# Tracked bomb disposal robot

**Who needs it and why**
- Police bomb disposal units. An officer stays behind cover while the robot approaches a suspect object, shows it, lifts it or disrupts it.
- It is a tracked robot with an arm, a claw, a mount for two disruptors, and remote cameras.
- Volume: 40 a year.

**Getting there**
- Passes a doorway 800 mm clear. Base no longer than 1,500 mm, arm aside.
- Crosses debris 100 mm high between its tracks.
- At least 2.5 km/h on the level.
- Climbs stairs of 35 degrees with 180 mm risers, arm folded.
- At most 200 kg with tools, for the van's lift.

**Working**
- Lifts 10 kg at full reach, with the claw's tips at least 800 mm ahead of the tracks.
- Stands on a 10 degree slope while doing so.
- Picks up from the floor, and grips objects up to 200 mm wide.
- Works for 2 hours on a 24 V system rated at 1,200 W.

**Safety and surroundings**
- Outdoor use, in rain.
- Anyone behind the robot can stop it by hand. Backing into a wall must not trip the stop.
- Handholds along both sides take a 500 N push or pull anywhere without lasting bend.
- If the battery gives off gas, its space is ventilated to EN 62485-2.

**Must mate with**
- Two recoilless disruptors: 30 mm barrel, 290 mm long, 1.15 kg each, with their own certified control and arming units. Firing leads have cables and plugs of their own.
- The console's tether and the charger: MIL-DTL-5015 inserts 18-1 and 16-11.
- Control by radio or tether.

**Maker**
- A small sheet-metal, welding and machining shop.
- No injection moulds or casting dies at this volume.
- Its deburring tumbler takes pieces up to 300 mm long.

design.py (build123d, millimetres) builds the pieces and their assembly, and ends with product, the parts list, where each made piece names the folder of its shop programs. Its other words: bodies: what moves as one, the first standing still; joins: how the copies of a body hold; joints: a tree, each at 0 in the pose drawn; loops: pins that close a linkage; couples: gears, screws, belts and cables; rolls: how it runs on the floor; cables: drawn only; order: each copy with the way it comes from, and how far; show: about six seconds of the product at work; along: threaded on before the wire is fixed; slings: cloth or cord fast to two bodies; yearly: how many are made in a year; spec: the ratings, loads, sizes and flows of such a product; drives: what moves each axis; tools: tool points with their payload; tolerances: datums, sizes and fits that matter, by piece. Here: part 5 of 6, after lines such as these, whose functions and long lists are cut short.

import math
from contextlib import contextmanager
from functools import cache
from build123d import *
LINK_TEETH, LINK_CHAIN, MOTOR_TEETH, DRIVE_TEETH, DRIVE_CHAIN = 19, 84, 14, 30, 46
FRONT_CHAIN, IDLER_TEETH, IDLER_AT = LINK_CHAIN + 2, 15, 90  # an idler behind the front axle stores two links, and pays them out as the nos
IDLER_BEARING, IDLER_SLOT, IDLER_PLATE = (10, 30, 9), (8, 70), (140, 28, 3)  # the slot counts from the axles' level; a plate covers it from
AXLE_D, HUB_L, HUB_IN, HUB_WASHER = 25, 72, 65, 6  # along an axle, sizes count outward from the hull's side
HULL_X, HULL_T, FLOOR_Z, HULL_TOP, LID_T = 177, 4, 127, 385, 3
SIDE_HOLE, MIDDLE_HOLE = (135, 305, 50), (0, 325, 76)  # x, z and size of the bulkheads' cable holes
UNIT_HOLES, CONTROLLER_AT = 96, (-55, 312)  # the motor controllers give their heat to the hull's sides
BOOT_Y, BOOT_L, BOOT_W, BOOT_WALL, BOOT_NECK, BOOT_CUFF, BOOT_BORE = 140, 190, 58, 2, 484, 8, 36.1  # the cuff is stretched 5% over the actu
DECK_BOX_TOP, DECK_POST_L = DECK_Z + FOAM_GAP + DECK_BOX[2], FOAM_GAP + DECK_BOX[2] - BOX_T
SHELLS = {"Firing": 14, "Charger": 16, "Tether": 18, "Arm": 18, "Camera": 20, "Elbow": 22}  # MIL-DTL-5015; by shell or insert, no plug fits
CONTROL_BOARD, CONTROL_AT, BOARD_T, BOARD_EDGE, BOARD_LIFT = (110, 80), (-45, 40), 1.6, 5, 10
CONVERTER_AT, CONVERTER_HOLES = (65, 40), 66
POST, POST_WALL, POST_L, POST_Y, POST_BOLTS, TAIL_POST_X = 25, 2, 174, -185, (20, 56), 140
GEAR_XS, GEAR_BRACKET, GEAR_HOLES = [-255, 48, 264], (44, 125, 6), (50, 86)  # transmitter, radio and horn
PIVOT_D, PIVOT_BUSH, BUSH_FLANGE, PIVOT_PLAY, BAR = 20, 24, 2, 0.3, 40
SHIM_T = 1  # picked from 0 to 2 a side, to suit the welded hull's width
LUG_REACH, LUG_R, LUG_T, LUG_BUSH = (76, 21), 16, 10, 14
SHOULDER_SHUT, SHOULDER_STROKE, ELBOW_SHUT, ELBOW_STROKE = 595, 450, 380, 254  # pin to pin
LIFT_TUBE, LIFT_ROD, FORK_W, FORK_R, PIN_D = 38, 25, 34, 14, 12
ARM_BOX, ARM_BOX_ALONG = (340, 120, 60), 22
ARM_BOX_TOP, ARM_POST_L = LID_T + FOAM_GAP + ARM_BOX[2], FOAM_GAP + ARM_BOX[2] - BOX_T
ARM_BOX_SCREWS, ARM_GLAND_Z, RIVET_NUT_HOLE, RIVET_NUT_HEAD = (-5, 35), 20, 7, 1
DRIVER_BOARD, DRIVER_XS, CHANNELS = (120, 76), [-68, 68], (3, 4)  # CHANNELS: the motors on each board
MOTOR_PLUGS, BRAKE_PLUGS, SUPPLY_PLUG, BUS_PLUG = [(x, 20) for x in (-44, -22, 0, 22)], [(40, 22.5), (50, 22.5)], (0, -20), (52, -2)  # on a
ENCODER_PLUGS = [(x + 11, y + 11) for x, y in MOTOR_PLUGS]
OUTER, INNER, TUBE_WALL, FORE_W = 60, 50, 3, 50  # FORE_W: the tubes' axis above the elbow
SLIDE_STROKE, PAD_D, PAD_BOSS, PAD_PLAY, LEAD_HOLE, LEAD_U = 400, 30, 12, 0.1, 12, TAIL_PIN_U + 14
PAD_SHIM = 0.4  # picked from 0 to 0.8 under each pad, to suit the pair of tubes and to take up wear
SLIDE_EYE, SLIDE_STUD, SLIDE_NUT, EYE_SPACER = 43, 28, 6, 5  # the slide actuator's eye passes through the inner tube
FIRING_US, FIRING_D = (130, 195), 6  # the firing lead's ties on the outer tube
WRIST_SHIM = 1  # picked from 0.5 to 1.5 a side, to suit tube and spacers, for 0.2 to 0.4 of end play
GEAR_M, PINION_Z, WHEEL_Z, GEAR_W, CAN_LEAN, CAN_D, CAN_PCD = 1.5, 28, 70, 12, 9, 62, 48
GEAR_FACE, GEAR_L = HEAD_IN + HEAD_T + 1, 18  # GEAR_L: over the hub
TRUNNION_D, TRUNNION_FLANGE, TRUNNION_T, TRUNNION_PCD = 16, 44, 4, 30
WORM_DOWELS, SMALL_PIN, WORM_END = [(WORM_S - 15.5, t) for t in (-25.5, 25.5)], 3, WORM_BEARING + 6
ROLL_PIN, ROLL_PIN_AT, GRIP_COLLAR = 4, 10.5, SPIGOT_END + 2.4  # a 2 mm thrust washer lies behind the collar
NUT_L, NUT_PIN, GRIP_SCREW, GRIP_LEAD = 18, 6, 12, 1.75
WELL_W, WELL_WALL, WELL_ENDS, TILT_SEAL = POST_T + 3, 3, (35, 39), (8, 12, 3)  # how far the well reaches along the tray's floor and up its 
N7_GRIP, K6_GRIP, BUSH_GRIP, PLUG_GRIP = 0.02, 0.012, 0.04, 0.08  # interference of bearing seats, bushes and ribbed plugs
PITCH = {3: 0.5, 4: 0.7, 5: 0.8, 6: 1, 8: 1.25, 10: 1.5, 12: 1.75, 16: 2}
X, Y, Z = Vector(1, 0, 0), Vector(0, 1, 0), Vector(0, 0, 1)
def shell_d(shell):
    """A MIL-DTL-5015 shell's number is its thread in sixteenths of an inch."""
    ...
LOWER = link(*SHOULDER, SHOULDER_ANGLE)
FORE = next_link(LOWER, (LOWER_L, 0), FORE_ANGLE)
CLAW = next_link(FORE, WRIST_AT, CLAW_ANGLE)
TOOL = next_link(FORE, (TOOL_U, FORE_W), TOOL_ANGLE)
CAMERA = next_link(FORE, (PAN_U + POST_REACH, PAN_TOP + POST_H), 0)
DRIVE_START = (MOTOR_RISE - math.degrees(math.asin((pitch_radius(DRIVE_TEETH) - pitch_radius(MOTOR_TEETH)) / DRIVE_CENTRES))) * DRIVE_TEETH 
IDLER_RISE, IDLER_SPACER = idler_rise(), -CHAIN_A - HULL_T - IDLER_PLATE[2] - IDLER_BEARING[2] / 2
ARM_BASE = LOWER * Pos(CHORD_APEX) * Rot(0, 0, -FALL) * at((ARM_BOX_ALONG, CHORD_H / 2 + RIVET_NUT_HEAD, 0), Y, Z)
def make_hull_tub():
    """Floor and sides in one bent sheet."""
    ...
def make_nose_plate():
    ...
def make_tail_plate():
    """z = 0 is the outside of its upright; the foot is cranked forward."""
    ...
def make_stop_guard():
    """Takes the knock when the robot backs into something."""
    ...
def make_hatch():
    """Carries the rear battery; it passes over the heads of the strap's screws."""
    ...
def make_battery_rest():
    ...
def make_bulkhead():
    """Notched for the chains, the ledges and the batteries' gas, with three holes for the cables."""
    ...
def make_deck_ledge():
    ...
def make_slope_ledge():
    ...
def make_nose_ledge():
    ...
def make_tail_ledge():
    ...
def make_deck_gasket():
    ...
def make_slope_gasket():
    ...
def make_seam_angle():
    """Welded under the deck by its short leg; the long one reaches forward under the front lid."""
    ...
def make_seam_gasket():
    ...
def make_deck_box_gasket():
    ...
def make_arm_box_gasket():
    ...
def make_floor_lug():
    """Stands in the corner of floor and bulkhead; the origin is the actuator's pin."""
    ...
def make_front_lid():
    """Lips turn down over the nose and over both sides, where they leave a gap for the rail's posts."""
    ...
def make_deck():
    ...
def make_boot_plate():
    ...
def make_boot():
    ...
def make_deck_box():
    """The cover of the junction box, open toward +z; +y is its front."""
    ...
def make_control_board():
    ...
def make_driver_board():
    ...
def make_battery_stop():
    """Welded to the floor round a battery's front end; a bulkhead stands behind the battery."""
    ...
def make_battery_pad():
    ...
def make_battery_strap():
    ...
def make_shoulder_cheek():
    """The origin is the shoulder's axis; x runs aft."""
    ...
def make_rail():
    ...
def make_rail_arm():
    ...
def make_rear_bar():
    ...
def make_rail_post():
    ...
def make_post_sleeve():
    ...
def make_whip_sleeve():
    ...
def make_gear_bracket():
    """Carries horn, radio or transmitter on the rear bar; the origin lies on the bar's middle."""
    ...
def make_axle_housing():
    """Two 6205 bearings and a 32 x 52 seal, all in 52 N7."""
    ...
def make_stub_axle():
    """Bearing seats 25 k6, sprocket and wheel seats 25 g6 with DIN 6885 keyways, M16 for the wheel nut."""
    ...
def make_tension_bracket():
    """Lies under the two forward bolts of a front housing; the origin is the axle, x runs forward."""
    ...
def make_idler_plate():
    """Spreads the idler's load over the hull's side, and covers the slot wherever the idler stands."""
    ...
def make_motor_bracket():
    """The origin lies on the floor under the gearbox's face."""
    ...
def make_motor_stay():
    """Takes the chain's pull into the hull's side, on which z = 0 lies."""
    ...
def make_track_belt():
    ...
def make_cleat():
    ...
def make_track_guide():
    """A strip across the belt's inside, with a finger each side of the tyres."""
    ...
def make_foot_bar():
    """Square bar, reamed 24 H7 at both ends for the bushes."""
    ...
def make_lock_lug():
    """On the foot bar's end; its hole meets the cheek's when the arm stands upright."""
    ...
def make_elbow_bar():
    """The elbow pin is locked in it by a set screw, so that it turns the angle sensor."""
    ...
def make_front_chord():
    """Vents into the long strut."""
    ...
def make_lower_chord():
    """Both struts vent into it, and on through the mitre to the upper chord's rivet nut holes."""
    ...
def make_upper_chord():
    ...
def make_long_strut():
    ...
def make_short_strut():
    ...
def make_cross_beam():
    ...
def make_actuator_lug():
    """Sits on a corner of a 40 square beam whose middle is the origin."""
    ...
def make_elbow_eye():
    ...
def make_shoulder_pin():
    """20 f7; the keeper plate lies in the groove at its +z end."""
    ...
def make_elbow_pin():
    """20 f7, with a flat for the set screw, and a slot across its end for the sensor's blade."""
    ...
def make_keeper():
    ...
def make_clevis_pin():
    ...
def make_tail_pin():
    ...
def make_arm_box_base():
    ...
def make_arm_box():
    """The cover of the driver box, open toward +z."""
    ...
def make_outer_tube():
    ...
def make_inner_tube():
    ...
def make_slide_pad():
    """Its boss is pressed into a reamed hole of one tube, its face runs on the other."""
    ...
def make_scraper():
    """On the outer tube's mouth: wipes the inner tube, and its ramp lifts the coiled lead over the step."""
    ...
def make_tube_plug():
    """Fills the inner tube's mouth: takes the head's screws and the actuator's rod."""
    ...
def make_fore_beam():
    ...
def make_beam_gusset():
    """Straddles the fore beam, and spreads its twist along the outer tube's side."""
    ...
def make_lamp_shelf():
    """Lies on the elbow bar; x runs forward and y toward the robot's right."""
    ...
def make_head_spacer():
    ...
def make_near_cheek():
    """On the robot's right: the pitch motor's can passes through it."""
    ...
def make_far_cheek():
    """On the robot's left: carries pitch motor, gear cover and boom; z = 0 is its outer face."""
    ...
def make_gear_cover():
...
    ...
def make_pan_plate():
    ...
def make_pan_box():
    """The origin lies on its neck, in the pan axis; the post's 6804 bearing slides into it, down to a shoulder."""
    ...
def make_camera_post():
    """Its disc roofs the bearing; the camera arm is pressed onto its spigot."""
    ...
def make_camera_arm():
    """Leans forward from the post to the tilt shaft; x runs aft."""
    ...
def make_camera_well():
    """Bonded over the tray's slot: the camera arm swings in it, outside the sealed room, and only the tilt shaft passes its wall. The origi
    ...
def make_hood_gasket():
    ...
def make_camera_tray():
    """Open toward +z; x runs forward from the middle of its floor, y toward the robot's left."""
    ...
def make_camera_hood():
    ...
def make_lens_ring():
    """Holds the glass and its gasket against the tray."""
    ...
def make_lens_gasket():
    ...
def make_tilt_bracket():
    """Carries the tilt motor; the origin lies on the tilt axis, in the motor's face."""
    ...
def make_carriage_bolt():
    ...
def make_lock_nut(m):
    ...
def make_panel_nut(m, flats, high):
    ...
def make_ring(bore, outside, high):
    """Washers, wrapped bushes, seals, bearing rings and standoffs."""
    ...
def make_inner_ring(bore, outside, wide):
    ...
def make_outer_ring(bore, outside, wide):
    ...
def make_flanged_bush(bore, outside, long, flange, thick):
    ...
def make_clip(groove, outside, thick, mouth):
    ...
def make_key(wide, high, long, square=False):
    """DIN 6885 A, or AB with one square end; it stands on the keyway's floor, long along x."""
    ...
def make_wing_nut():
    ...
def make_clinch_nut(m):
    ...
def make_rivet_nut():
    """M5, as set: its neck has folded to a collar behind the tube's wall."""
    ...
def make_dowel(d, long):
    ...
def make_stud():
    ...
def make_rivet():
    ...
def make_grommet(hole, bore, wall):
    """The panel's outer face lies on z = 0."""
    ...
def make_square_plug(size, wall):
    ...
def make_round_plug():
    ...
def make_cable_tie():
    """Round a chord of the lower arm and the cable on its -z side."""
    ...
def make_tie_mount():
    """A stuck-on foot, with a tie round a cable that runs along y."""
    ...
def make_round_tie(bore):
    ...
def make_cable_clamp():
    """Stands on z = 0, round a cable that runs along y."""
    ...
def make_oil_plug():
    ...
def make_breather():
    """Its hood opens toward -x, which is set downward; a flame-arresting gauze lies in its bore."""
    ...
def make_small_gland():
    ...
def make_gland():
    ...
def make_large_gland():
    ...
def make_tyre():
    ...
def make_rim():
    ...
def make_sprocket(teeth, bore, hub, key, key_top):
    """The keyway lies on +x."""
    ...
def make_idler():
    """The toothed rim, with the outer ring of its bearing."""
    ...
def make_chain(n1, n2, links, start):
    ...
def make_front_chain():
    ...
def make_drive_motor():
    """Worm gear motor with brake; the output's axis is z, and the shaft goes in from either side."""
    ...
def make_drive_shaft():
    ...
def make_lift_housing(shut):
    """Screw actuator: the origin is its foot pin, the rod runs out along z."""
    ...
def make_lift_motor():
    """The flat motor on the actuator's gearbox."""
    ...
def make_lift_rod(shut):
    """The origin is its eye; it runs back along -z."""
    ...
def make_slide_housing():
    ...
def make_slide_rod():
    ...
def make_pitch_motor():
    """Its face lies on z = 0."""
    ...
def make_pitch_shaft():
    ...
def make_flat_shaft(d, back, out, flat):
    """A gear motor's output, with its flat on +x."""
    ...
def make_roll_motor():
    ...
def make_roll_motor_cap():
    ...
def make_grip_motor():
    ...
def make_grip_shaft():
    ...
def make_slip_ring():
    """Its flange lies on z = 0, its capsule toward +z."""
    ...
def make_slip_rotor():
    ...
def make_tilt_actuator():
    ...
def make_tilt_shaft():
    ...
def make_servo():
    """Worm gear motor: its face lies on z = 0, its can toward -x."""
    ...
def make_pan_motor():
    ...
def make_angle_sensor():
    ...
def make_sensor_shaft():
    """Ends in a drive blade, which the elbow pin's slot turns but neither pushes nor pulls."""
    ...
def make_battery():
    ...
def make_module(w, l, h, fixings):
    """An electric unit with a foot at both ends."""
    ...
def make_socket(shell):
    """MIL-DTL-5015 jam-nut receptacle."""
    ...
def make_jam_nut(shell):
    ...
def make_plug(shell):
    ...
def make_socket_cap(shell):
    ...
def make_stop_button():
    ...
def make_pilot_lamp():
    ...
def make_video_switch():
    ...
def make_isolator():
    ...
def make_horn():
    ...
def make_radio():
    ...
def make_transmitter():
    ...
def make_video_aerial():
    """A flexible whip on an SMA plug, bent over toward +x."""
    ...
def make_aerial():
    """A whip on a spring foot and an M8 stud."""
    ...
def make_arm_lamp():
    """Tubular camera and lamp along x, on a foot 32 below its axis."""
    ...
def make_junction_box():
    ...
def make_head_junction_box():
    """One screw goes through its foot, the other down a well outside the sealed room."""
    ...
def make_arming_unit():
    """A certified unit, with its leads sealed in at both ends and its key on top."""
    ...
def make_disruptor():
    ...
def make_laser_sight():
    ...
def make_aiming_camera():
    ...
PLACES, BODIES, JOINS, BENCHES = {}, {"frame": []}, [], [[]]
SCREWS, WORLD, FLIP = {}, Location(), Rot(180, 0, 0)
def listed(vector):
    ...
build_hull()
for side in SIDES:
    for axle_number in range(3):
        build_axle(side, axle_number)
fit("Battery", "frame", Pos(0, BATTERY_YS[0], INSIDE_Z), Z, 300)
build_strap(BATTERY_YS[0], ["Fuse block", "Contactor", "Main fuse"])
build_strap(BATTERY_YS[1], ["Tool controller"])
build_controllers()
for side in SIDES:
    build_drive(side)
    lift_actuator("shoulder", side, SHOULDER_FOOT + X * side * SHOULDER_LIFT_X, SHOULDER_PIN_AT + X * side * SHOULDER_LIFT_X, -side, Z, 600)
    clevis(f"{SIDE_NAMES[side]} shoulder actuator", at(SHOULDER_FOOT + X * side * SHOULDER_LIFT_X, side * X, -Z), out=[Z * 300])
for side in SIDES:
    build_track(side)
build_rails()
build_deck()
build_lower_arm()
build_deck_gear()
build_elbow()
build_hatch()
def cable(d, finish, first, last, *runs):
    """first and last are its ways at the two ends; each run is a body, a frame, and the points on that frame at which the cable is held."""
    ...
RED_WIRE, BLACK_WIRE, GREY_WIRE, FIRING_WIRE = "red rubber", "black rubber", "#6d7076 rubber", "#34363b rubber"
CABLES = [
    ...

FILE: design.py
    # left drive motor
    cable(6, RED_WIRE, (0, 1, 0), (-1, 1, 0), ("frame", WORLD, [(158, -13, 302), (156, 120, 306), (132, 287, 304), (133, 350, 312), (120.5, 388, 316)])),
    # and its return
    cable(6, BLACK_WIRE, (0, 1, 0), (-1, 1, 0), ("frame", WORLD, [(158, -13, 292), (160, 120, 296), (142, 287, 291), (142, 355, 301), (120.5, 402, 316)])),
    # right shoulder actuator
    cable(8, BLACK_WIRE, (1, 0, 0), (0, 1, -1), ("frame", WORLD, [(-145, -85, 335), (-100, -105, 328), (-78, -131, 292)]),
          ("right shoulder actuator", WORLD, [(-76, -114, 249.5)])),
    # left shoulder actuator
    cable(8, BLACK_WIRE, (1, 0, 0), (0, 1, -1), ("frame", WORLD, [(-145, -72, 332), (-40, -100, 345), (40, -125, 332), (71, -132, 292)]),
          ("left shoulder actuator", WORLD, [(76, -114, 249.5)])),
    # lift controller to the elbow actuators' socket, a pair of cores and of contacts for each
    cable(10, BLACK_WIRE, (0, 1, 0), (0, -1, 0), ("frame", WORLD, [(-160, -17, 335), (-155, 121, 334), (-146, 284, 307), (-126, 374, 331), (-103, 368, 390), (-107, 354, 406), (-112, 311.5, 414)])),
    # control board to the lift controller
    cable(5, GREY_WIRE, (0, 0, 1), (0, -1, 0), ("frame", WORLD, [(-15, 440, 396.6), (-22, 420, 425), (-53, 374, 417), (-79, 371, 385), (-127, 366, 353), (-146, 331, 321), (-153, 286, 305), (-162, 121, 305), (-164, -17, 298)])),
    # and on to the drive controller
    cable(4, GREY_WIRE, (1, 0, 0), (1, 0, 0), ("frame", WORLD, [(-145, -30, 342), (-97, -30, 365), (60, -30, 358), (131, -30, 348)])),
    # the lift actuators' potentiometers
    cable(3, GREY_WIRE, (0, 0, 1), (0, -1, 0), ("frame", WORLD, [(-25, 470, 396.6), (-26, 452, 416), (-56, 388, 412), (-87, 381, 385), (-132, 379, 360), (-156, 338, 320), (-153, 287, 301), (-166, 120, 297), (-166, -17, 290)])),
    # fuse block to the arm's socket, two cores
    cable(9, BLACK_WIRE, (-1, 0, 0), (0, -1, 0), ("frame", WORLD, [(-80, -280, 298), (-126, -245, 306), (-126, -163, 313), (-120, 60, 330), (-121, 201, 327), (-129, 288, 316), (-112, 329, 360), (-72, 371, 373), (-33, 369, 392), (-20, 345, 407), (-22, 311.5, 414)])),
    # fuse block to the control board, two cores
    cable(6, BLACK_WIRE, (-1, 0, 0), (0, 0, -1), ("frame", WORLD, [(-80, -295, 298), (-132, -255, 310), (-137, -163, 318), (-132, -55, 308), (-145, 120, 306), (-136, 288, 309), (-138, 338, 330), (-109, 366, 367), (-78, 359, 394), (-53, 374, 425), (-47, 400, 425), (-48, 416, 396.6)])),
    # fuse block to the charger's socket, two cores
    cable(8, BLACK_WIRE, (-1, 0, 0), (0, 1, 0), ("frame", WORLD, [(-80, -310, 286), (-124, -275, 296), (-125, -163, 298), (-120, 60, 296), (-127, 286, 306), (-145, 418, 340), (-139, 530, 351), (-130, 597, 312), (-92, 619, 263), (-70, 664, 250)])),
    # right drive brake
    cable(4, GREY_WIRE, (0, 0, 1), (0, -1, -1), ("frame", WORLD, [(-18, 428, 396.6), (-24, 413, 416), (-34, 387, 403), (-37, 366, 368), (-44, 337, 361), (-48, 322, 348.5)])),
    # left drive brake
    cable(4, GREY_WIRE, (0, 0, 1), (0, -1, -1), ("frame", WORLD, [(-18, 428, 396.6), (-6, 420, 419), (34, 388, 406), (52, 364, 381), (67, 340, 368), (73, 325, 357)])),
    # contactor coil
    cable(4, GREY_WIRE, (0, 0, 1), (0, -1, 0), ("frame", WORLD, [(-33, 428, 396.6), (-24, 412, 422), (10, 384, 408), (18, 362, 376), (14, 290, 340), (-2, 20, 322), (-8, -162, 320), (0, -246, 304)])),
    # control board to the tool controller
    cable(5, GREY_WIRE, (0, 0, 1), (0, -1, 0), ("frame", WORLD, [(-89, 461, 396.6), (-69, 443, 425), (-20, 406, 431), (8, 374, 404), (2, 351, 358), (-8, 290, 332), (-30, 210, 298)])),
    # tool controller to the firing socket
    cable(FIRING_D, FIRING_WIRE, (0, 1, 0), (0, 1, 0), ("frame", WORLD, [(-20, 210, 290), (15, 290, 324), (44, 335, 372), (89, 366, 383), (103, 405, 402), (102, 484.5, 414)])),
    # tether socket to the control board
    cable(6, GREY_WIRE, (0, -1, 0), (0, 0, -1), ("frame", WORLD, [(70, 664, 250), (40, 623, 273), (0, 570, 300), (-8, 470, 335), (-19, 401, 362), (-59, 380, 387), (-85, 382, 415), (-92, 424, 427), (-89, 446, 396.6)])),
    # tether socket to the video switch
    cable(4, BLACK_WIRE, (0, -1, 0), (1, 0, 0), ("frame", WORLD, [(70, 664, 256), (44, 622, 278), (10, 570, 310), (12, 470, 345), (30, 405, 368), (69, 376, 385), (96, 376, 408), (116, 378, 412)])),
    # stop button
    cable(4, BLACK_WIRE, (0, -1, 0), (0, 0, -1), ("frame", WORLD, [(0, 633, 335), (0, 500, 352), (8, 400, 363), (24, 376, 388), (14, 385, 417), (-2, 408, 416), (-5, 416, 396.6)])),
    # pilot lamp
    cable(3, RED_WIRE, (0, 1, 0), (0, 0, -1), ("frame", WORLD, [(18, 319.5, 414), (22, 380, 428), (12, 424, 419), (1, 434, 396.6)])),
    # control board to the converter, 24 V
    cable(4, RED_WIRE, (0, 0, 1), (1, 0, -1), ("frame", WORLD, [(1, 452, 396.6), (15, 449, 415), (37, 446, 407)])),

    # and back, 12 V
    cable(4, RED_WIRE, (-1, 0, 1), (0, 0, -1), ("frame", WORLD, [(37, 458, 407), (15, 461, 415), (1, 463, 396.6)])),
    # control board to the arm's socket: the bus
    cable(4, GREY_WIRE, (0, 0, 1), (0, -1, 0), ("frame", WORLD, [(-67, 470, 396.6), (-69, 449, 429), (-66, 390, 431), (-42, 348, 428), (-26, 311.5, 421)])),
    # control board to the video switch: 12 V and the bus
    cable(5, BLACK_WIRE, (0, 0, 1), (1, 0, 0), ("frame", WORLD, [(-53, 471, 396.6), (-36, 466, 425), (40, 440, 428), (116, 425, 422)])),
    # video switch to the left-hand socket: the cameras' video, zoom and 12 V
    cable(7, BLACK_WIRE, (0, -1, 0), (0, -1, 0), ("frame", WORLD, [(122, 343, 414), (122, 311.5, 414)])),
    # video switch to the transmitter: video and 12 V
    cable(6, BLACK_WIRE, (-1, 0, 0), (0, 0, 1), ("frame", WORLD, [(116, 445, 422), (40, 461, 427), (-45, 456, 422), (-70, 494, 414), (-70, 526, 414), (-105, 566, 405), (-160, 540, 398), (-195, 535, 404), (-243, 585, 420), (-255, 606.5, 483)])),
    # control board to the radio, in a loop between the boots: link and 12 V
    cable(7, BLACK_WIRE, (0, 0, 1), (0, 1, 1), ("frame", WORLD, [(-39, 471, 396.6), (-24, 457, 428), (28, 411, 422), (48, 355, 416), (50, 303, 414), (50, 270, 414), (29, 199, 404), (38, 90, 397), (0, 55, 401), (-38, 86, 432), (-21, 200, 452), (-10, 340, 468), (20, 520, 490), (48, 612.5, 540)])),
    # radio to the horn
    cable(6, BLACK_WIRE, (1, 0, 0), (0, 0, 1), ("frame", WORLD, [(100, 634, 510), (150, 645, 488), (225, 661, 459), (257, 655, 478), (264, 657, 508)])),
    # radio to the whip
    cable(4, BLACK_WIRE, (0, 0, 1), (1, 0, 0), ("frame", WORLD, [(48, 646.5, 661), (75, 660, 690), (130, 685, 600), (160, 692, 505), (196, 692.5, 492)])),
    # arm supply and bus, round the right boot and up the lower arm
    cable(11, GREY_WIRE, (0, -1, 0), (0, 1, 0), ("frame", WORLD, [(-22, 233.5, 414), (-23, 121, 402), (-53, 50, 401), (-100, 42, 411), (-136, 90, 460), (-111, 140, 508), (-69, 169, 520), (-34, 235, 505), (-35, 320, 475), (-14, 433, 450), (-10, 480, 449.1), (-6, 568, 462)]),
          ("lower arm", LOWER, [(34, 0, 55), (34, 0, 70), (34, 0, 85), (41, 3, 105), (129, 32, 124), (146, 35.6, 124), (246, 55.4, 124), (270, 105, 127), (320, 175, 102)]),
          ("lower arm", ARM_BASE, [(68, -89, 45), (68, -52, 45)])),
    # elbow actuators
    cable(10, BLACK_WIRE, (0, -1, 0), (1, 0, 0), ("frame", WORLD, [(-112, 233.5, 414), (-133, 169, 425), (-175, 167, 475), (-167, 251, 494), (-134, 299, 460), (-128, 345, 449.1), (-128, 415, 449.1), (-152, 463, 440), (-134, 552, 414), (-125, 577, 441), (-124, 558, 503)]),
          ("lower arm", LOWER, [(140, -10, 124.5), (250, -10, 124.5), (335, 14, 124), (419, 71, 123), (475, 64, 129), (525, 31, 125)]),
          ("right elbow actuator", WORLD, [(-83, 262, 853)])),
    # the second pair of cores, on to the other elbow actuator
    cable(8, BLACK_WIRE, (0, 0, 1), (0, 0, -1), ("right elbow actuator", WORLD, [(-58, 273, 894), (-16, 281, 937)]),
          ("left elbow actuator", WORLD, [(58, 273, 894)])),
    # cameras, up the lower arm and across the tubes' tail to the junction box
    cable(11, BLACK_WIRE, (0, -1, 0), (1, 0, 0), ("frame", WORLD, [(114, 233.5, 414), (133, 123, 402), (155, 96, 476), (165, 179, 509), (136, 284, 458), (128, 345, 449.1), (128, 415, 449.1), (148, 467, 442), (131, 550, 424), (122, 596, 485), (124, 577, 529)]),
          ("lower arm", LOWER, [(138, 34, -124.3), (246, 55.4, -124.3), (438, 67, -121), (560, 65, -122), (654, 41.3, -124.3), (707, 82, -124), (717, 176, -113)]),
          ("forearm", FORE, [(-165, 145, -20), (-160, 115, 55), (-122, 70, 86), (-78, 62, 89), (-42, 62, 89)])),
    # bus between the driver boards
    cable(3, GREY_WIRE, (0, 0, 1), (0, 0, -1), ("lower arm", ARM_BASE, [(16, -2, 11.6), (0, -2, 28), (-16, -2, 11.6)])),
    # motors and brakes, in a loop behind the elbow to the junction box
    cable(12, BLACK_WIRE, (0, 1, 0), (1, 0, 0), ("lower arm", ARM_BASE, [(68, 52, 45), (68, 89, 45)]),
          ("lower arm", LOWER, [(635, 43, 122), (654, 41.3, 123.9), (714, 65, 87), (716, 201, 56)]),
          ("forearm", FORE, [(-211, 129, 96), (-150, 127, 125), (-78, 85, 109), (-42, 85, 109)])),
    # encoders, in a hanging loop to the junction box
    cable(8, BLACK_WIRE, (0, 1, 0), (1, 0, 0), ("lower arm", ARM_BASE, [(-68, 52, 45), (-68, 90, 45)]),
          ("lower arm", LOWER, [(665, 92, -92), (641, 9, -108), (590, -50, -120), (487, -94, -118), (339, -180, -118)]),
          ("forearm", WORLD, [(120, 127, 711), (112, 41, 900)]),
          ("forearm", FORE, [(-35, -35, -95), (-66, -16, -29), (-105, -4, 32), (-106, 26, 75), (-76, 36, 92), (-42, 36, 92)])),
    # elbow sensor
    cable(4, BLACK_WIRE, (0, 0, 1), (0, 0, -1), ("lower arm", LOWER, [(830, 0, 198), (832, 20, 220), (838, 50, 195)]),
          ("forearm", FORE, [(-30, 44, 168), (-36, 42, 149), (-36, 42, 118)])),
    # slide actuator
    cable(6, BLACK_WIRE, (-1, 0, 0), (0, -1, 0), ("forearm", FORE, [(-42, 90, 84), (-73, 90, 84), (-118, 90, 84), (-147, 106, 18), (-151, 80, 0), (-151, 63, 0)])),
    # pan motor
    cable(5, BLACK_WIRE, (0, 0, -1), (1, 0, 0), ("forearm", FORE, [(-36, 90, 80), (-36, 90, 49), (-36, 95, 11), (-13, 95, 0), (40, 95, 0)])),
    # arm lamp
    cable(4, BLACK_WIRE, (0, 0, 1), (1, 0, 0), ("forearm", FORE, [(-32, 74, 118), (-32, 74, 143), (-32, 74, 149), (-8, 62, 167), (27, 56, 145)])),
    # camera head: it leaves the junction box below the head's sweep, and rises behind the post in a loop for the pan
    cable(7, BLACK_WIRE, (1, 0, 0), (1, 0, 0), ("forearm", FORE, [(-2, 84, 89), (32, 84, 89), (54, 88, 81), (63, 99, 62), (54, 110, 43), (32, 115, 35), (-35, 128, 14), (-110, 175, -10), (-135, 230, 0), (-95, 262, 34)]),
          ("camera", CAMERA, [(-110, 39, 45), (-68, 35, 45), (-32, 35, 45), (32, 20, 35)])),
    # tilt motor
    cable(3, BLACK_WIRE, (-1, 0, 0), (0, -1, 0), ("camera", CAMERA, [(32, 25, 10), (11, 36, -9), (10, 33, -28), (10, 20, -34)])),
    # head lamp
    cable(3, BLACK_WIRE, (0, 0, -1), (1, 0, 0), ("camera", CAMERA, [(75, 24, 3), (80, 26, -30), (104, 16, -46)])),
    # top camera
    cable(3, BLACK_WIRE, (0, 1, 0), (0, 1, 0), ("camera", CAMERA, [(100, 34, 22), (100, 67, 22)])),
    # to the head's junction box: a spare loop, then coiled round the tubes for the slide's stroke
    cable(12, BLACK_WIRE, (1, 0, 0), (0, -1, 0), ("forearm", FORE, [(-2, 50, 89), (34, 50, 89), (110, 49, 79), (170, 49, 40), (227, 10, 38), (281, -65, 27), (305, -157, 56), (273, -217, 2), (240, -154, -48), (244, -80, -31), (257, 10, -44), (308, 66, -52), (337, 105, -2), (367, 52, 61), (395, -16, 3), (407, 48, -66)]),
          ("slide", FORE, [(417, 115, 0), (424, 49, 62), (436, -11, 0), (450, 49, -60), (468, 136, -3), (516, 99, 70), (517, 53, 74), (517, 17, 74)])),
    # pitch motor
    cable(5, BLACK_WIRE, (0, 1, 0), (0, 0, -1), ("slide", FORE, [(543, 17, 74), (543, 48, 74), (549, 82, 79), (597, 74, 93), (603.5, 44.6, 61)])),
    # roll motor
    cable(5, BLACK_WIRE, (0, 0, 1), (0, 0, -1), ("slide", FORE, [(514, -1, 82), (514, -1, 113), (575, -20, 175)]),
          ("wrist", CLAW, [(30, 25, 188), (45, 36, 154.8)])),
    # grip motor and its encoder, through the slip ring
    cable(4, GREY_WIRE, (1, 0, 0), (2, 3, 0), ("slide", FORE, [(546, -2, 61), (577, -2, 61)]),
          ("wrist", CLAW, [(29, 4, 69), (67, 1, 55), (23, -51, 32), (-13, -38, 19), (-33, -24, 2), (-30.5, 0, 0)])),
    # tool tilt, along the boom
    cable(6, GREY_WIRE, (1, 0, 0), (1, -1, 0), ("slide", FORE, [(546, 10, 79), (577, 10, 79), (640, 50, 80), (698, 71, 32), (779, 70, 5), (950, 70, 0), (1045, 88, -1), (1082, 71.4, 5)])),
    # aiming camera
    cable(4, GREY_WIRE, (0, 0, 1), (1, 0, 0), ("slide", FORE, [(531, 16, 82), (531, 16, 113), (556, 30, 136), (616, 62, 96), (695, 78, 16), (780, 77, -2), (950, 78, -6), (1070, 94, -8), (1125, 82, 0)]),
          ("tools", TOOL, [(35, 44, 0), (64, 37, 0)])),
    # the firing lead: up the left front chord, over the elbow, and in a hanging loop of its own for the slide's stroke
    cable(FIRING_D, FIRING_WIRE, (0, 1, 0), (1, 0, 0), ("frame", WORLD, [(102, 562.5, 414), (108, 589, 436), (120, 579, 469)]),
          ("lower arm", LOWER, [(140, -10, -126), (250, -10, -126), (500, -10, -126), (660, -10, -126), (690, -10, -126), (745, 9, -104)]),
          ("forearm", FORE, [(-50, 70, -95), (40, 75, -66), (125, 50, -39), (140, 50, -39), (185, 50, -39), (200, 50, -39), (245, 15, -101), (275, -170, -108)]),
          ("slide", FORE, [(355, -285, -108), (435, -170, -108), (471, 11, -91), (520, 50, -60.5), (540, 50, -60.5), (600, 87, -63), (740, 78, -60), (845, 64, -56)])),
    # arming unit to the right disruptor
    cable(3, FIRING_WIRE, (1, 0, 0), (0, -1, 0), ("slide", FORE, [(915, 70, -56), (1000, 86, -36), (1060, 101, -6), (1112, 92, 22)]),
          ("tools", TOOL, [(-50, 63, 48), (-60, 46, 61)])),
    # and to the left one
    cable(3, FIRING_WIRE, (1, 0, 0), (0, -1, 0), ("slide", FORE, [(915, 58, -56), (1000, 76, -48), (1060, 89, -28), (1113, 91, -25)]),
          ("tools", TOOL, [(-50, 63, -48), (-60, 46, -61)])),
    # right laser sight
    cable(3, GREY_WIRE, (-1, 0, 1), (1, 0, 0), ("tools", TOOL, [(64, 42, 10), (35, 54, 28), (28, 53, 52), (44, 51, 61)])),
    # left laser sight
    cable(3, GREY_WIRE, (-1, 0, -1), (1, 0, 0), ("tools", TOOL, [(64, 42, -10), (35, 54, -28), (28, 53, -52), (44, 51, -61)])),
]


def fan_out(gland_x, side, plugs, d=2):
    """In the arm box, a cable's cores run from the mouth of its gland to their plugs, given as a board's number and a place on it."""
    y, z = side * (ARM_BOX[1] / 2 - 8), ARM_BOX_TOP - ARM_GLAND_Z
    for number, (a, b) in plugs:
        a += DRIVER_XS[number]
        way = math.copysign(16, a - gland_x)
        over = [(gland_x + way, y - side * 16, z - 1), (a - way, b, z - 10)] if abs(a - gland_x) > 50 else []
        yield cable(d, GREY_WIRE, (0, -side, 0), (0, 0, -1), ("lower arm", ARM_BASE, [(gland_x, y, z), *over, (a, b, BOARD_LIFT + BOARD_T)]))


CABLES += fan_out(DRIVER_XS[1], 1, [(number, p) for number, used in enumerate(CHANNELS) for p in MOTOR_PLUGS[:used] + BRAKE_PLUGS])
CABLES += fan_out(DRIVER_XS[0], 1, [(number, p) for number, used in enumerate(CHANNELS) for p in ENCODER_PLUGS[:used]])
CABLES += fan_out(DRIVER_XS[1], -1, [(0, SUPPLY_PLUG), (1, SUPPLY_PLUG)], 3.5)
CABLES += fan_out(DRIVER_XS[1], -1, [(1, BUS_PLUG)])

SHEET, ALLOY, STEEL, C45, STAINLESS, BRONZE = "aluminium 5052-H32", "aluminium 6061-T6", "mild steel S235", "steel C45", "stainless steel 304", "phosphor bronze"
S355, HARD_ALLOY, FOAM, DARK_FOAM = "structural steel S355", "aluminium 7075-T6", "foam", "dark grey foam"
GREY, BLACK, ANODISED, ZINC = "#c4c9d1 paint", "#1b1c20 paint", "#23252b anodised aluminium", "zinc steel"


def made(folder, material, finish, **more):
    return {"folder": folder, "material": material, "finish": finish, **more}


def bought(name, material, finish, grams, threads=(), **more):
    return {"bought": name, "material": material, "finish": finish, "grams": grams, **({"threads": list(threads)} if threads else {}), **more}


def threads(m, points, way, depth, male=False, pitch=None):
    return [{"male": male, "d": m, "pitch": pitch or PITCH[m], "from": listed(p), "to": listed(Vector(p) + way * depth)} for p in points]


def gland_threads(entries):
    return [thread for m, spot, way in entries for thread in threads(m, [spot], -way, 9, pitch=1.5)]


def shell_threads(shell, z, length, male=False):
    """UNEF: 20 to the inch up to shell 16, and 18 above."""
    return threads(shell_d(shell), [(0, 0, z)], Z, length, male, round(25.4 / (20 if shell <= 16 else 18), 2))


def jam_nut(shell, grams):
    return bought(f"panel nut for circular receptacle, shell {shell}", "aluminium", "#4a4b3f paint", grams, shell_threads(shell, 0, 4))


def receptacle(name, grams):
    return bought(f"circular jam-nut receptacle {INSERTS[name]}, 24 V", "aluminium", "#4a4b3f paint", grams, shell_threads(SHELLS[name], 0, -16, True) + shell_threads(SHELLS[name], 3, 12, True))


def mate(kind, name, grams):
    return bought(f"{kind} {INSERTS[name]}, 24 V", "aluminium", "#3a3b36 paint", grams, shell_threads(SHELLS[name], 4, 11))


INSERTS = {"Elbow": "22-23, 8 contacts of 23 A", "Arm": "18-9, 2 contacts of 23 A and 5 of 13 A", "Camera": "20-29, 17 contacts of 13 A",
           "Firing": "14S-5, 5 contacts of 13 A, screened", "Tether": "18-1, 10 male contacts of 13 A", "Charger": "16-11, 2 shrouded contacts of 23 A"}
IDLER = f"idler sprocket 08B-1, {IDLER_TEETH} teeth, on a sealed ball bearing, bore 10"
DRIVE_MOTOR = "worm gear motor 24 V 450 W, 32:1, with spring brake"
SHOULDER_LIFT, ELBOW_LIFT = [f"ball screw linear actuator 24 V 3000 N, 25 mm/s, stroke {stroke}, with load brake, end switches and potentiometer" for stroke in (SHOULDER_STROKE, ELBOW_STROKE)]
SLIDE_ACTUATOR = f"in-line ball screw linear actuator 24 V 1000 N, 25 mm/s, stroke {SLIDE_STROKE}, with load brake, end switches and potentiometer"
PITCH_MOTOR = "strain wave gear motor 24 V 30 W, 16 N m, with brake and multi-turn absolute encoder"
ROLL_MOTOR = "planetary gear motor 38 mm, 24 V 60 W, 290 rpm, 1.5 N m, with brake and multi-turn absolute encoder"
GRIP_MOTOR = "planetary gear motor 32 mm, 24 V 35 W, 60 rpm, 3 N m, with multi-turn absolute encoder"
TILT_ACTUATOR = "flat double-shaft gear motor 24 V 5 W, 4 N m, with brake and absolute encoder"
CAMERA_MOTOR = "worm gear motor 60 x 40, 24 V 6 W, 3.5 N m, with absolute encoder"
PAN_MOTOR = "flat gear motor 50 mm, 24 V 6 W, 3.5 N m, with brake and absolute encoder"
WHEEL, SLIP_RING, ANGLE_SENSOR = "pneumatic wheel 100/80-8, keyed bore 25", "capsule slip ring 22 mm, 12 ways of 2 A", "rotary potentiometer 5k, sealed, flange mount"
LARGE_WASHER = "large or penny washer ISO7093 M8, 24 x 2, zinc steel"
BEARING_7201, BEARING_7901 = "angular contact ball bearing 12 x 32 x 10, sealed (7201-B-2RS)", "angular contact ball bearing 12 x 24 x 6, 25 degrees (7901-A5)"
WIDE_CAMERA, BEARING_6808 = "wide-angle camera 12 V 2 W, sealed", "thin section bearing 40 x 52 x 7, sealed (6808-2RS)"
GEAR_THREADS = threads(5, [(0, y - sum(GEAR_HOLES) / 2) for y in GEAR_HOLES], Z, 10)

if __name__ == "__main__":
    assembly = Compound(children=[
        PLACES["Hull tub"][0] * make_hull_tub(),  # Hull tub-1
        *[place * piece for piece in [make_bulkhead()] for place in PLACES["Bulkhead"]],  # Bulkhead
        PLACES["Nose plate"][0] * make_nose_plate(),  # Nose plate-1
        PLACES["Tail plate"][0] * make_tail_plate(),  # Tail plate-1
        PLACES["Stop guard"][0] * make_stop_guard(),  # Stop guard-1
        *[place * piece for piece in [make_deck_ledge()] for place in PLACES["Deck ledge"]],  # Deck ledge
        *[place * piece for piece in [make_slope_ledge()] for place in PLACES["Slope ledge"]],  # Slope ledge
        PLACES["Nose ledge"][0] * make_nose_ledge(),  # Nose ledge-1
        PLACES["Tail ledge"][0] * make_tail_ledge(),  # Tail ledge-1
        *[place * piece for piece in [make_floor_lug()] for place in PLACES["Floor lug"]],  # Floor lug
        PLACES["Front lid"][0] * make_front_lid(),  # Front lid-1
        PLACES["Deck"][0] * make_deck(),  # Deck-1
        PLACES["Seam angle"][0] * make_seam_angle(),  # Seam angle-1
        PLACES["Seam gasket"][0] * make_seam_gasket(),  # Seam gasket-1
        PLACES["Deck gasket"][0] * make_deck_gasket(),  # Deck gasket-1
        PLACES["Slope gasket"][0] * make_slope_gasket(),  # Slope gasket-1
        PLACES["Deck box gasket"][0] * make_deck_box_gasket(),  # Deck box gasket-1
        PLACES["Arm box gasket"][0] * make_arm_box_gasket(),  # Arm box gasket-1
        *[place * piece for piece in [make_boot_plate()] for place in PLACES["Boot plate"]],  # Boot plate
        *[place * piece for piece in [make_boot()] for place in PLACES["Boot"]],  # Boot
        PLACES["Deck box"][0] * make_deck_box(),  # Deck box-1
        PLACES["Control board"][0] * make_control_board(),  # Control board-1
        *[place * piece for piece in [make_driver_board()] for place in PLACES["Driver board"]],  # Driver board
        *[place * piece for piece in [make_battery_stop()] for place in PLACES["Battery stop"]],  # Battery stop
        PLACES["Hatch"][0] * make_hatch(),  # Hatch-1
        *[place * piece for piece in [make_battery_rest()] for place in PLACES["Battery rest"]],  # Battery rest
        *[place * piece for piece in [make_battery_strap()] for place in PLACES["Battery strap"]],  # Battery strap
        *[place * piece for piece in [make_battery_pad()] for place in PLACES["Battery pad"]],  # Battery pad
        *[place * piece for piece in [make_shoulder_cheek()] for place in PLACES["Shoulder cheek"]],  # Shoulder cheek
        *[place * piece for piece in [make_rail()] for place in PLACES["Rail"]],  # Rail
        *[place * piece for piece in [make_rail_arm()] for place in PLACES["Rail arm"]],  # Rail arm
        PLACES["Rear bar"][0] * make_rear_bar(),  # Rear bar-1
        *[place * piece for piece in [make_rail_post()] for place in PLACES["Rail post"]],  # Rail post
        *[place * piece for piece in [make_post_sleeve()] for place in PLACES["Post sleeve"]],  # Post sleeve
        PLACES["Whip sleeve"][0] * make_whip_sleeve(),  # Whip sleeve-1
        *[place * piece for piece in [make_gear_bracket()] for place in PLACES["Gear bracket"]],  # Gear bracket
        *[place * piece for piece in [make_axle_housing()] for place in PLACES["Axle housing"]],  # Axle housing
        *[place * piece for piece in [make_stub_axle()] for place in PLACES["Stub axle"]],  # Stub axle
        *[place * piece for piece in [make_tension_bracket()] for place in PLACES["Tension bracket"]],  # Tension bracket
        *[place * piece for piece in [make_idler_plate()] for place in PLACES["Idler plate"]],  # Idler plate
        *[place * piece for piece in [make_motor_bracket()] for place in PLACES["Motor bracket"]],  # Motor bracket
        *[place * piece for piece in [make_motor_stay()] for place in PLACES["Motor stay"]],  # Motor stay
        *[place * piece for piece in [make_track_belt()] for place in PLACES["Track belt"]],  # Track belt
        *[place * piece for piece in [make_cleat()] for place in PLACES["Cleat"]],  # Cleat
        *[place * piece for piece in [make_track_guide()] for place in PLACES["Track guide"]],  # Track guide
        PLACES["Foot bar"][0] * make_foot_bar(),  # Foot bar-1
        PLACES["Lock lug"][0] * make_lock_lug(),  # Lock lug-1
        *[place * piece for piece in [make_front_chord()] for place in PLACES["Front chord"]],  # Front chord
        *[place * piece for piece in [make_lower_chord()] for place in PLACES["Lower chord"]],  # Lower chord
        *[place * piece for piece in [make_upper_chord()] for place in PLACES["Upper chord"]],  # Upper chord
        *[place * piece for piece in [make_long_strut()] for place in PLACES["Long strut"]],  # Long strut
        *[place * piece for piece in [make_short_strut()] for place in PLACES["Short strut"]],  # Short strut
        PLACES["Cross beam"][0] * make_cross_beam(),  # Cross beam-1
        *[place * piece for piece in [make_actuator_lug()] for place in PLACES["Actuator lug"]],  # Actuator lug
        *[place * piece for piece in [make_elbow_eye()] for place in PLACES["Elbow eye"]],  # Elbow eye
        PLACES["Shoulder pin"][0] * make_shoulder_pin(),  # Shoulder pin-1
        PLACES["Elbow pin"][0] * make_elbow_pin(),  # Elbow pin-1
        PLACES["Keeper"][0] * make_keeper(),  # Keeper-1
        *[place * piece for piece in [make_clevis_pin()] for place in PLACES["Clevis pin"]],  # Clevis pin
        PLACES["Tail pin"][0] * make_tail_pin(),  # Tail pin-1
        PLACES["Arm box base"][0] * make_arm_box_base(),  # Arm box base-1
        PLACES["Arm box"][0] * make_arm_box(),  # Arm box-1
        PLACES["Elbow bar"][0] * make_elbow_bar(),  # Elbow bar-1
        PLACES["Outer tube"][0] * make_outer_tube(),  # Outer tube-1
        PLACES["Fore beam"][0] * make_fore_beam(),  # Fore beam-1
        *[place * piece for piece in [make_beam_gusset()] for place in PLACES["Beam gusset"]],  # Beam gusset
        PLACES["Pan plate"][0] * make_pan_plate(),  # Pan plate-1
        PLACES["Inner tube"][0] * make_inner_tube(),  # Inner tube-1
        *[place * piece for piece in [make_slide_pad()] for place in PLACES["Slide pad"]],  # Slide pad
        PLACES["Scraper"][0] * make_scraper(),  # Scraper-1
        PLACES["Tube plug"][0] * make_tube_plug(),  # Tube plug-1
        PLACES["Lamp shelf"][0] * make_lamp_shelf(),  # Lamp shelf-1
        *[place * piece for piece in [make_head_spacer()] for place in PLACES["Head spacer"]],  # Head spacer
        PLACES["Near cheek"][0] * make_near_cheek(),  # Near cheek-1
        PLACES["Far cheek"][0] * make_far_cheek(),  # Far cheek-1
        PLACES["Gear cover"][0] * make_gear_cover(),  # Gear cover-1
        PLACES["Pitch pinion"][0] * make_pitch_pinion(),  # Pitch pinion-1
        PLACES["Pitch wheel"][0] * make_pitch_wheel(),  # Pitch wheel-1
        PLACES["Plain trunnion"][0] * make_plain_trunnion(),  # Plain trunnion-1
        PLACES["Keyed trunnion"][0] * make_keyed_trunnion(),  # Keyed trunnion-1
        PLACES["Wrist body"][0] * make_wrist_body(),  # Wrist body-1
        PLACES["Roll cap"][0] * make_roll_cap(),  # Roll cap-1
        PLACES["Worm housing"][0] * make_worm_housing(),  # Worm housing-1
        PLACES["Worm"][0] * make_worm(),  # Worm-1
        PLACES["Roll wheel"][0] * make_roll_wheel(),  # Roll wheel-1
        PLACES["Roll spindle"][0] * make_roll_spindle(),  # Roll spindle-1
        PLACES["Claw neck"][0] * make_claw_neck(),  # Claw neck-1
        *[place * piece for piece in [make_claw_plate()] for place in PLACES["Claw plate"]],  # Claw plate
        PLACES["Claw block"][0] * make_claw_block(),  # Claw block-1
        PLACES["Claw bridge"][0] * make_claw_bridge(),  # Claw bridge-1
        PLACES["Grip screw"][0] * make_grip_screw(),  # Grip screw-1
        PLACES["Grip nut"][0] * make_grip_nut(),  # Grip nut-1
        *[place * piece for piece in [make_finger()] for place in PLACES["Finger"]],  # Finger
        *[place * piece for piece in [make_finger_bush()] for place in PLACES["Finger bush"]],  # Finger bush
        *[place * piece for piece in [make_tip_pad()] for place in PLACES["Tip pad"]],  # Tip pad
        PLACES["Boom"][0] * make_boom(),  # Boom-1
        *[place * piece for piece in [make_boom_sleeve()] for place in PLACES["Boom sleeve"]],  # Boom sleeve
        PLACES["Tilt plate"][0] * make_tilt_plate(),  # Tilt plate-1
        PLACES["Tilt cover"][0] * make_tilt_cover(),  # Tilt cover-1
        *[place * piece for piece in [make_tool_saddle()] for place in PLACES["Tool saddle"]],  # Tool saddle
        *[place * piece for piece in [make_tool_cap()] for place in PLACES["Tool cap"]],  # Tool cap
        PLACES["Tie bar"][0] * make_tie_bar(),  # Tie bar-1
        *[place * piece for piece in [make_sight_cap()] for place in PLACES["Sight cap"]],  # Sight cap
        PLACES["Pan box"][0] * make_pan_box(),  # Pan box-1
        PLACES["Camera post"][0] * make_camera_post(),  # Camera post-1
        PLACES["Camera arm"][0] * make_camera_arm(),  # Camera arm-1
        PLACES["Camera tray"][0] * make_camera_tray(),  # Camera tray-1
        PLACES["Camera well"][0] * make_camera_well(),  # Camera well-1
        PLACES["Camera hood"][0] * make_camera_hood(),  # Camera hood-1
        PLACES["Hood gasket"][0] * make_hood_gasket(),  # Hood gasket-1
        PLACES["Tilt bracket"][0] * make_tilt_bracket(),  # Tilt bracket-1
        PLACES["Lens ring"][0] * make_lens_ring(),  # Lens ring-1
        PLACES["Lens gasket"][0] * make_lens_gasket(),  # Lens gasket-1
        *[place * piece for piece in [make_ring(PIN_D, LUG_BUSH + BUSH_GRIP, LUG_T)] for place in PLACES["Lug bush"]],  # Lug bush
        *[place * piece for piece in [make_flanged_bush(PIVOT_D, PIVOT_BUSH, 20, 28, BUSH_FLANGE)] for place in PLACES["Pivot bush"]],  # Pivot bush
        *[place * piece for piece in [make_flanged_bush(TRUNNION_D, 22, 12, 28, 3)] for place in PLACES["Wrist bush"]],  # Wrist bush
        PLACES["Thrust washer"][0] * make_ring(TRUNNION_D + 0.2, 24, 1),  # Thrust washer-1
        *[place * piece for piece in [make_wing_nut()] for place in PLACES["Wing nut"]],  # Wing nut
        *[place * piece for piece in [make_carriage_bolt()] for place in PLACES["Carriage bolt"]],  # Carriage bolt
        *[place * piece for piece in [make_ring(8.4, 16, 1.6)] for place in PLACES["Washer M8"]],  # Washer M8
        *[place * piece for piece in [make_ring(8.4, 24, 2)] for place in PLACES["Nose washer"]],  # Nose washer
        *[place * piece for piece in [make_ring(PIVOT_D + 0.1, 28, SHIM_T)] for place in PLACES["Shoulder shim"]],  # Shoulder shim
        *[place * piece for piece in [make_ring(TRUNNION_D + 0.1, 22, WRIST_SHIM)] for place in PLACES["Wrist shim"]],  # Wrist shim
        *[place * piece for piece in [make_ring(PAD_BOSS + 0.2, PAD_D, PAD_SHIM)] for place in PLACES["Pad shim"]],  # Pad shim
        *[place * piece for piece in [make_ring(17, 40, HUB_WASHER)] for place in PLACES["Hub washer"]],  # Hub washer
        *[place * piece for piece in [make_ring(5.3, 20, 1.2)] for place in PLACES["Penny washer"]],  # Penny washer
        PLACES["Grip washer"][0] * make_ring(8.4, 24, 2),  # Grip washer-1
        *[place * piece for piece in [make_ring(13, 24, EYE_SPACER)] for place in PLACES["Eye spacer"]],  # Eye spacer
        *[place * piece for piece in [make_ring(10.2, 16, IDLER_SPACER)] for place in PLACES["Idler spacer"]],  # Idler spacer
        *[place * piece for piece in [make_ring(10.5, 30, 2.5)] for place in PLACES["Idler washer"]],  # Idler washer
        *[place * piece for piece in [make_lock_nut(4)] for place in PLACES["Lock nut M4"]],  # Lock nut M4
        *[place * piece for piece in [make_lock_nut(5)] for place in PLACES["Lock nut M5"]],  # Lock nut M5
        *[place * piece for piece in [make_lock_nut(6)] for place in PLACES["Lock nut M6"]],  # Lock nut M6
        *[place * piece for piece in [make_lock_nut(8)] for place in PLACES["Lock nut M8"]],  # Lock nut M8
        *[place * piece for piece in [make_lock_nut(10)] for place in PLACES["Lock nut M10"]],  # Lock nut M10
        *[place * piece for piece in [make_lock_nut(16)] for place in PLACES["Lock nut M16"]],  # Lock nut M16
        PLACES["Thin nut M12"][0] * make_panel_nut(12, 18, SLIDE_NUT),  # Thin nut M12-1
        PLACES["Panel nut M12"][0] * make_panel_nut(12, 15, 2.5),  # Panel nut M12-1
        *[place * piece for piece in [make_panel_nut(16, 19, 3)] for place in PLACES["Panel nut M16"]],  # Panel nut M16
        *[place * piece for piece in [make_panel_nut(20, 24, 4)] for place in PLACES["Panel nut M20"]],  # Panel nut M20
        *[place * piece for piece in [make_panel_nut(22, 27, 4)] for place in PLACES["Panel nut M22"]],  # Panel nut M22
        *[place * piece for piece in [make_panel_nut(32, 36, 4)] for place in PLACES["Panel nut M32"]],  # Panel nut M32
        PLACES["Jam nut 14"][0] * make_jam_nut(14),  # Jam nut 14-1
        PLACES["Jam nut 16"][0] * make_jam_nut(16),  # Jam nut 16-1
        *[place * piece for piece in [make_jam_nut(18)] for place in PLACES["Jam nut 18"]],  # Jam nut 18
        PLACES["Jam nut 20"][0] * make_jam_nut(20),  # Jam nut 20-1
        PLACES["Jam nut 22"][0] * make_jam_nut(22),  # Jam nut 22-1
        *[place * piece for piece in [make_clinch_nut(3)] for place in PLACES["Clinch nut M3"]],  # Clinch nut M3
        *[place * piece for piece in [make_clinch_nut(4)] for place in PLACES["Clinch nut M4"]],  # Clinch nut M4
        *[place * piece for piece in [make_clinch_nut(6)] for place in PLACES["Clinch nut M6"]],  # Clinch nut M6
        *[place * piece for piece in [make_rivet_nut()] for place in PLACES["Rivet nut"]],  # Rivet nut
        *[place * piece for piece in [make_stud()] for place in PLACES["Clinch stud"]],  # Clinch stud
        *[place * piece for piece in [make_ring(3, 4.2, BOARD_LIFT)] for place in PLACES["Board standoff"]],  # Board standoff
        *[place * piece for piece in [make_panel_nut(4, 7, DECK_POST_L)] for place in PLACES["Deck box standoff"]],  # Deck box standoff
        *[place * piece for piece in [make_panel_nut(4, 7, ARM_POST_L)] for place in PLACES["Arm box standoff"]],  # Arm box standoff
        *[place * piece for piece in [make_dowel(NUT_PIN, 22)] for place in PLACES["Heel pin"]],  # Heel pin
        *[place * piece for piece in [make_dowel(ROLL_PIN, 8)] for place in PLACES["Roll pin"]],  # Roll pin

        *[place * piece for piece in [make_dowel(SMALL_PIN, 8)] for place in PLACES["Housing dowel"]],  # Housing dowel
        PLACES["Grip pin"][0] * make_dowel(SMALL_PIN, 16),  # Grip pin-1
        *[place * piece for piece in [make_clip(9, 18.5, 1.1, 7.6)] for place in PLACES["Pin clip"]],  # Pin clip
        *[place * piece for piece in [make_clip(23.9, 30, 1.2, 4.2)] for place in PLACES["Axle circlip"]],  # Axle circlip
        PLACES["Spindle circlip"][0] * make_clip(37.5, 46, 1.75, 5),  # Spindle circlip-1
        *[place * piece for piece in [make_key(8, 7, 50)] for place in PLACES["Axle key"]],  # Axle key
        *[place * piece for piece in [make_key(6, 6, 25)] for place in PLACES["Motor key"]],  # Motor key
        PLACES["Wheel key"][0] * make_key(5, 5, GEAR_L, True),  # Wheel key-1
        PLACES["Pinion key"][0] * make_key(4, 4, 16),  # Pinion key-1
        *[place * piece for piece in [make_ring(32, 52, 7)] for place in PLACES["Axle seal"]],  # Axle seal
        PLACES["Tilt seal"][0] * make_ring(*TILT_SEAL),  # Tilt seal-1
        *[place * piece for piece in [make_rivet()] for place in PLACES["Rivet"]],  # Rivet
        *[place * piece for piece in [make_square_plug(POST, POST_WALL)] for place in PLACES["Post plug"]],  # Post plug
        PLACES["Tube cap"][0] * make_square_plug(OUTER, TUBE_WALL),  # Tube cap-1
        *[place * piece for piece in [make_round_plug()] for place in PLACES["Rail plug"]],  # Rail plug
        *[place * piece for piece in [make_cable_tie()] for place in PLACES["Cable tie"]],  # Cable tie
        *[place * piece for piece in [make_tie_mount()] for place in PLACES["Tie mount"]],  # Tie mount
        PLACES["Cable clamp"][0] * make_cable_clamp(),  # Cable clamp-1
        *[place * piece for piece in [make_round_tie(BOOT_BORE + 2 * BOOT_WALL)] for place in PLACES["Boot tie"]],  # Boot tie
        PLACES["Motor tie"][0] * make_round_tie(CAN_D),  # Motor tie-1
        *[place * piece for piece in [make_grommet(SIDE_HOLE[2], 44, HULL_T)] for place in PLACES["Side grommet"]],  # Side grommet
        *[place * piece for piece in [make_grommet(MIDDLE_HOLE[2], 70, HULL_T)] for place in PLACES["Middle grommet"]],  # Middle grommet
        *[place * piece for piece in [make_grommet(LEAD_HOLE, 8, TUBE_WALL)] for place in PLACES["Lead grommet"]],  # Lead grommet
        *[place * piece for piece in [make_oil_plug()] for place in PLACES["Oil plug"]],  # Oil plug
        *[place * piece for piece in [make_breather()] for place in PLACES["Breather"]],  # Breather
        *[place * piece for piece in [make_small_gland()] for place in PLACES["Small gland"]],  # Small gland
        *[place * piece for piece in [make_gland()] for place in PLACES["Cable gland"]],  # Cable gland
        *[place * piece for piece in [make_large_gland()] for place in PLACES["Large gland"]],  # Large gland
        *[place * piece for piece in [make_outer_ring(25, 52, 15)] for place in PLACES["Bearing 6205 outer ring"]],  # Bearing 6205 outer ring
        *[place * piece for piece in [make_inner_ring(25, 52, 15)] for place in PLACES["Bearing 6205 inner ring"]],  # Bearing 6205 inner ring
        PLACES["Bearing 7201 outer ring"][0] * make_outer_ring(12, 32, 10),  # Bearing 7201 outer ring-1
        PLACES["Bearing 7201 inner ring"][0] * make_inner_ring(12, 32, 10),  # Bearing 7201 inner ring-1
        *[place * piece for piece in [make_outer_ring(12, 24, 6)] for place in PLACES["Bearing 7901 outer ring"]],  # Bearing 7901 outer ring
        *[place * piece for piece in [make_inner_ring(12, 24, 6)] for place in PLACES["Bearing 7901 inner ring"]],  # Bearing 7901 inner ring
        PLACES["Bearing 6804 outer ring"][0] * make_outer_ring(20, 32, 7),  # Bearing 6804 outer ring-1
        PLACES["Bearing 6804 inner ring"][0] * make_inner_ring(20, 32, 7),  # Bearing 6804 inner ring-1
        *[place * piece for piece in [make_outer_ring(40, 52, 7)] for place in PLACES["Bearing 6808 outer ring"]],  # Bearing 6808 outer ring
        *[place * piece for piece in [make_inner_ring(40, 52, 7)] for place in PLACES["Bearing 6808 inner ring"]],  # Bearing 6808 inner ring
        *[place * piece for piece in [make_rim()] for place in PLACES["Rim"]],  # Rim
        *[place * piece for piece in [make_tyre()] for place in PLACES["Tyre"]],  # Tyre
        *[place * piece for piece in [make_sprocket(LINK_TEETH, AXLE_D, 60, 8, 15.8)] for place in PLACES["Axle sprocket"]],  # Axle sprocket
        *[place * piece for piece in [make_sprocket(DRIVE_TEETH, AXLE_D, 60, 8, 15.8)] for place in PLACES["Drive sprocket"]],  # Drive sprocket
        *[place * piece for piece in [make_sprocket(MOTOR_TEETH, 20, 41, 6, 12.8)] for place in PLACES["Motor sprocket"]],  # Motor sprocket
        *[place * piece for piece in [make_idler()] for place in PLACES["Idler"]],  # Idler
        *[place * piece for piece in [make_inner_ring(*IDLER_BEARING)] for place in PLACES["Idler hub"]],  # Idler hub
        *[place * piece for piece in [make_chain(LINK_TEETH, LINK_TEETH, LINK_CHAIN, 0)] for place in PLACES["Axle chain"]],  # Axle chain
        *[place * piece for piece in [make_front_chain()] for place in PLACES["Front chain"]],  # Front chain
        *[place * piece for piece in [make_chain(DRIVE_TEETH, MOTOR_TEETH, DRIVE_CHAIN, DRIVE_START)] for place in PLACES["Motor chain"]],  # Motor chain
        *[place * piece for piece in [make_drive_motor()] for place in PLACES["Drive motor"]],  # Drive motor
        *[place * piece for piece in [make_drive_shaft()] for place in PLACES["Drive shaft"]],  # Drive shaft
        *[place * piece for piece in [make_lift_housing(SHOULDER_SHUT)] for place in PLACES["Shoulder actuator"]],  # Shoulder actuator
        *[place * piece for piece in [make_lift_motor()] for place in PLACES["Shoulder actuator motor"]],  # Shoulder actuator motor
        *[place * piece for piece in [make_lift_rod(SHOULDER_SHUT)] for place in PLACES["Shoulder actuator rod"]],  # Shoulder actuator rod
        *[place * piece for piece in [make_lift_housing(ELBOW_SHUT)] for place in PLACES["Elbow actuator"]],  # Elbow actuator
        *[place * piece for piece in [make_lift_motor()] for place in PLACES["Elbow actuator motor"]],  # Elbow actuator motor
        *[place * piece for piece in [make_lift_rod(ELBOW_SHUT)] for place in PLACES["Elbow actuator rod"]],  # Elbow actuator rod
        PLACES["Slide actuator"][0] * make_slide_housing(),  # Slide actuator-1
        PLACES["Slide actuator rod"][0] * make_slide_rod(),  # Slide actuator rod-1
        PLACES["Pitch motor"][0] * make_pitch_motor(),  # Pitch motor-1
        PLACES["Pitch motor shaft"][0] * make_pitch_shaft(),  # Pitch motor shaft-1
        PLACES["Roll motor"][0] * make_roll_motor(),  # Roll motor-1
        PLACES["Roll motor cap"][0] * make_roll_motor_cap(),  # Roll motor cap-1
        PLACES["Roll motor shaft"][0] * make_flat_shaft(8, 14.5, 19.3, 3.5),  # Roll motor shaft-1
        PLACES["Grip motor"][0] * make_grip_motor(),  # Grip motor-1
        PLACES["Grip motor shaft"][0] * make_grip_shaft(),  # Grip motor shaft-1
        PLACES["Slip ring"][0] * make_slip_ring(),  # Slip ring-1
        PLACES["Slip ring rotor"][0] * make_slip_rotor(),  # Slip ring rotor-1
        PLACES["Tilt actuator"][0] * make_tilt_actuator(),  # Tilt actuator-1
        PLACES["Tilt shaft"][0] * make_tilt_shaft(),  # Tilt shaft-1
        PLACES["Camera motor"][0] * make_servo(),  # Camera motor-1
        PLACES["Camera motor shaft"][0] * make_flat_shaft(8, 28.5, 28, 3.5),  # Camera motor shaft-1
        PLACES["Pan motor"][0] * make_pan_motor(),  # Pan motor-1
        PLACES["Pan motor shaft"][0] * make_flat_shaft(8, 28.5, 28, 3.5),  # Pan motor shaft-1
        PLACES["Angle sensor"][0] * make_angle_sensor(),  # Angle sensor-1
        PLACES["Angle sensor shaft"][0] * make_sensor_shaft(),  # Angle sensor shaft-1
        *[place * piece for piece in [make_battery()] for place in PLACES["Battery"]],  # Battery
        PLACES["Drive controller"][0] * make_module(88, 84, 42, UNIT_HOLES),  # Drive controller-1
        PLACES["Lift controller"][0] * make_module(72, 76, 28, UNIT_HOLES),  # Lift controller-1
        PLACES["Contactor"][0] * make_module(56, 70, 44, UNIT_HOLES),  # Contactor-1
        PLACES["Main fuse"][0] * make_module(34, 80, 30, UNIT_HOLES),  # Main fuse-1
        PLACES["Fuse block"][0] * make_module(60, 80, 34, UNIT_HOLES),  # Fuse block-1
        PLACES["Tool controller"][0] * make_module(70, 80, 34, UNIT_HOLES),  # Tool controller-1
        PLACES["Arming unit"][0] * make_arming_unit(),  # Arming unit-1
        PLACES["Converter"][0] * make_module(56, 54, 24, CONVERTER_HOLES),  # Converter-1
        PLACES["Video switch"][0] * make_video_switch(),  # Video switch-1
        PLACES["Elbow socket"][0] * make_socket(SHELLS["Elbow"]),  # Elbow socket-1
        PLACES["Elbow plug"][0] * make_plug(SHELLS["Elbow"]),  # Elbow plug-1
        PLACES["Arm socket"][0] * make_socket(SHELLS["Arm"]),  # Arm socket-1
        PLACES["Arm plug"][0] * make_plug(SHELLS["Arm"]),  # Arm plug-1
        PLACES["Camera socket"][0] * make_socket(SHELLS["Camera"]),  # Camera socket-1
        PLACES["Camera plug"][0] * make_plug(SHELLS["Camera"]),  # Camera plug-1
        PLACES["Firing socket"][0] * make_socket(SHELLS["Firing"]),  # Firing socket-1
        PLACES["Firing plug"][0] * make_plug(SHELLS["Firing"]),  # Firing plug-1
        PLACES["Tether socket"][0] * make_socket(SHELLS["Tether"]),  # Tether socket-1
        PLACES["Tether cap"][0] * make_socket_cap(SHELLS["Tether"]),  # Tether cap-1
        PLACES["Charger socket"][0] * make_socket(SHELLS["Charger"]),  # Charger socket-1
        PLACES["Charger cap"][0] * make_socket_cap(SHELLS["Charger"]),  # Charger cap-1
        PLACES["Stop button"][0] * make_stop_button(),  # Stop button-1
        PLACES["Pilot lamp"][0] * make_pilot_lamp(),  # Pilot lamp-1
        PLACES["Isolator"][0] * make_isolator(),  # Isolator-1
        PLACES["Horn"][0] * make_horn(),  # Horn-1
        PLACES["Radio"][0] * make_radio(),  # Radio-1
        PLACES["Video transmitter"][0] * make_transmitter(),  # Video transmitter-1
        PLACES["Whip aerial"][0] * make_aerial(),  # Whip aerial-1
        PLACES["Video aerial"][0] * make_video_aerial(),  # Video aerial-1
        PLACES["Arm lamp"][0] * make_arm_lamp(),  # Arm lamp-1
        PLACES["Junction box"][0] * make_junction_box(),  # Junction box-1
        PLACES["Head junction box"][0] * make_head_junction_box(),  # Head junction box-1
        *[place * piece for piece in [make_disruptor()] for place in PLACES["Disruptor"]],  # Disruptor
        *[place * piece for piece in [make_laser_sight()] for place in PLACES["Laser sight"]],  # Laser sight
        PLACES["Aiming camera"][0] * make_aiming_camera(),  # Aiming camera-1
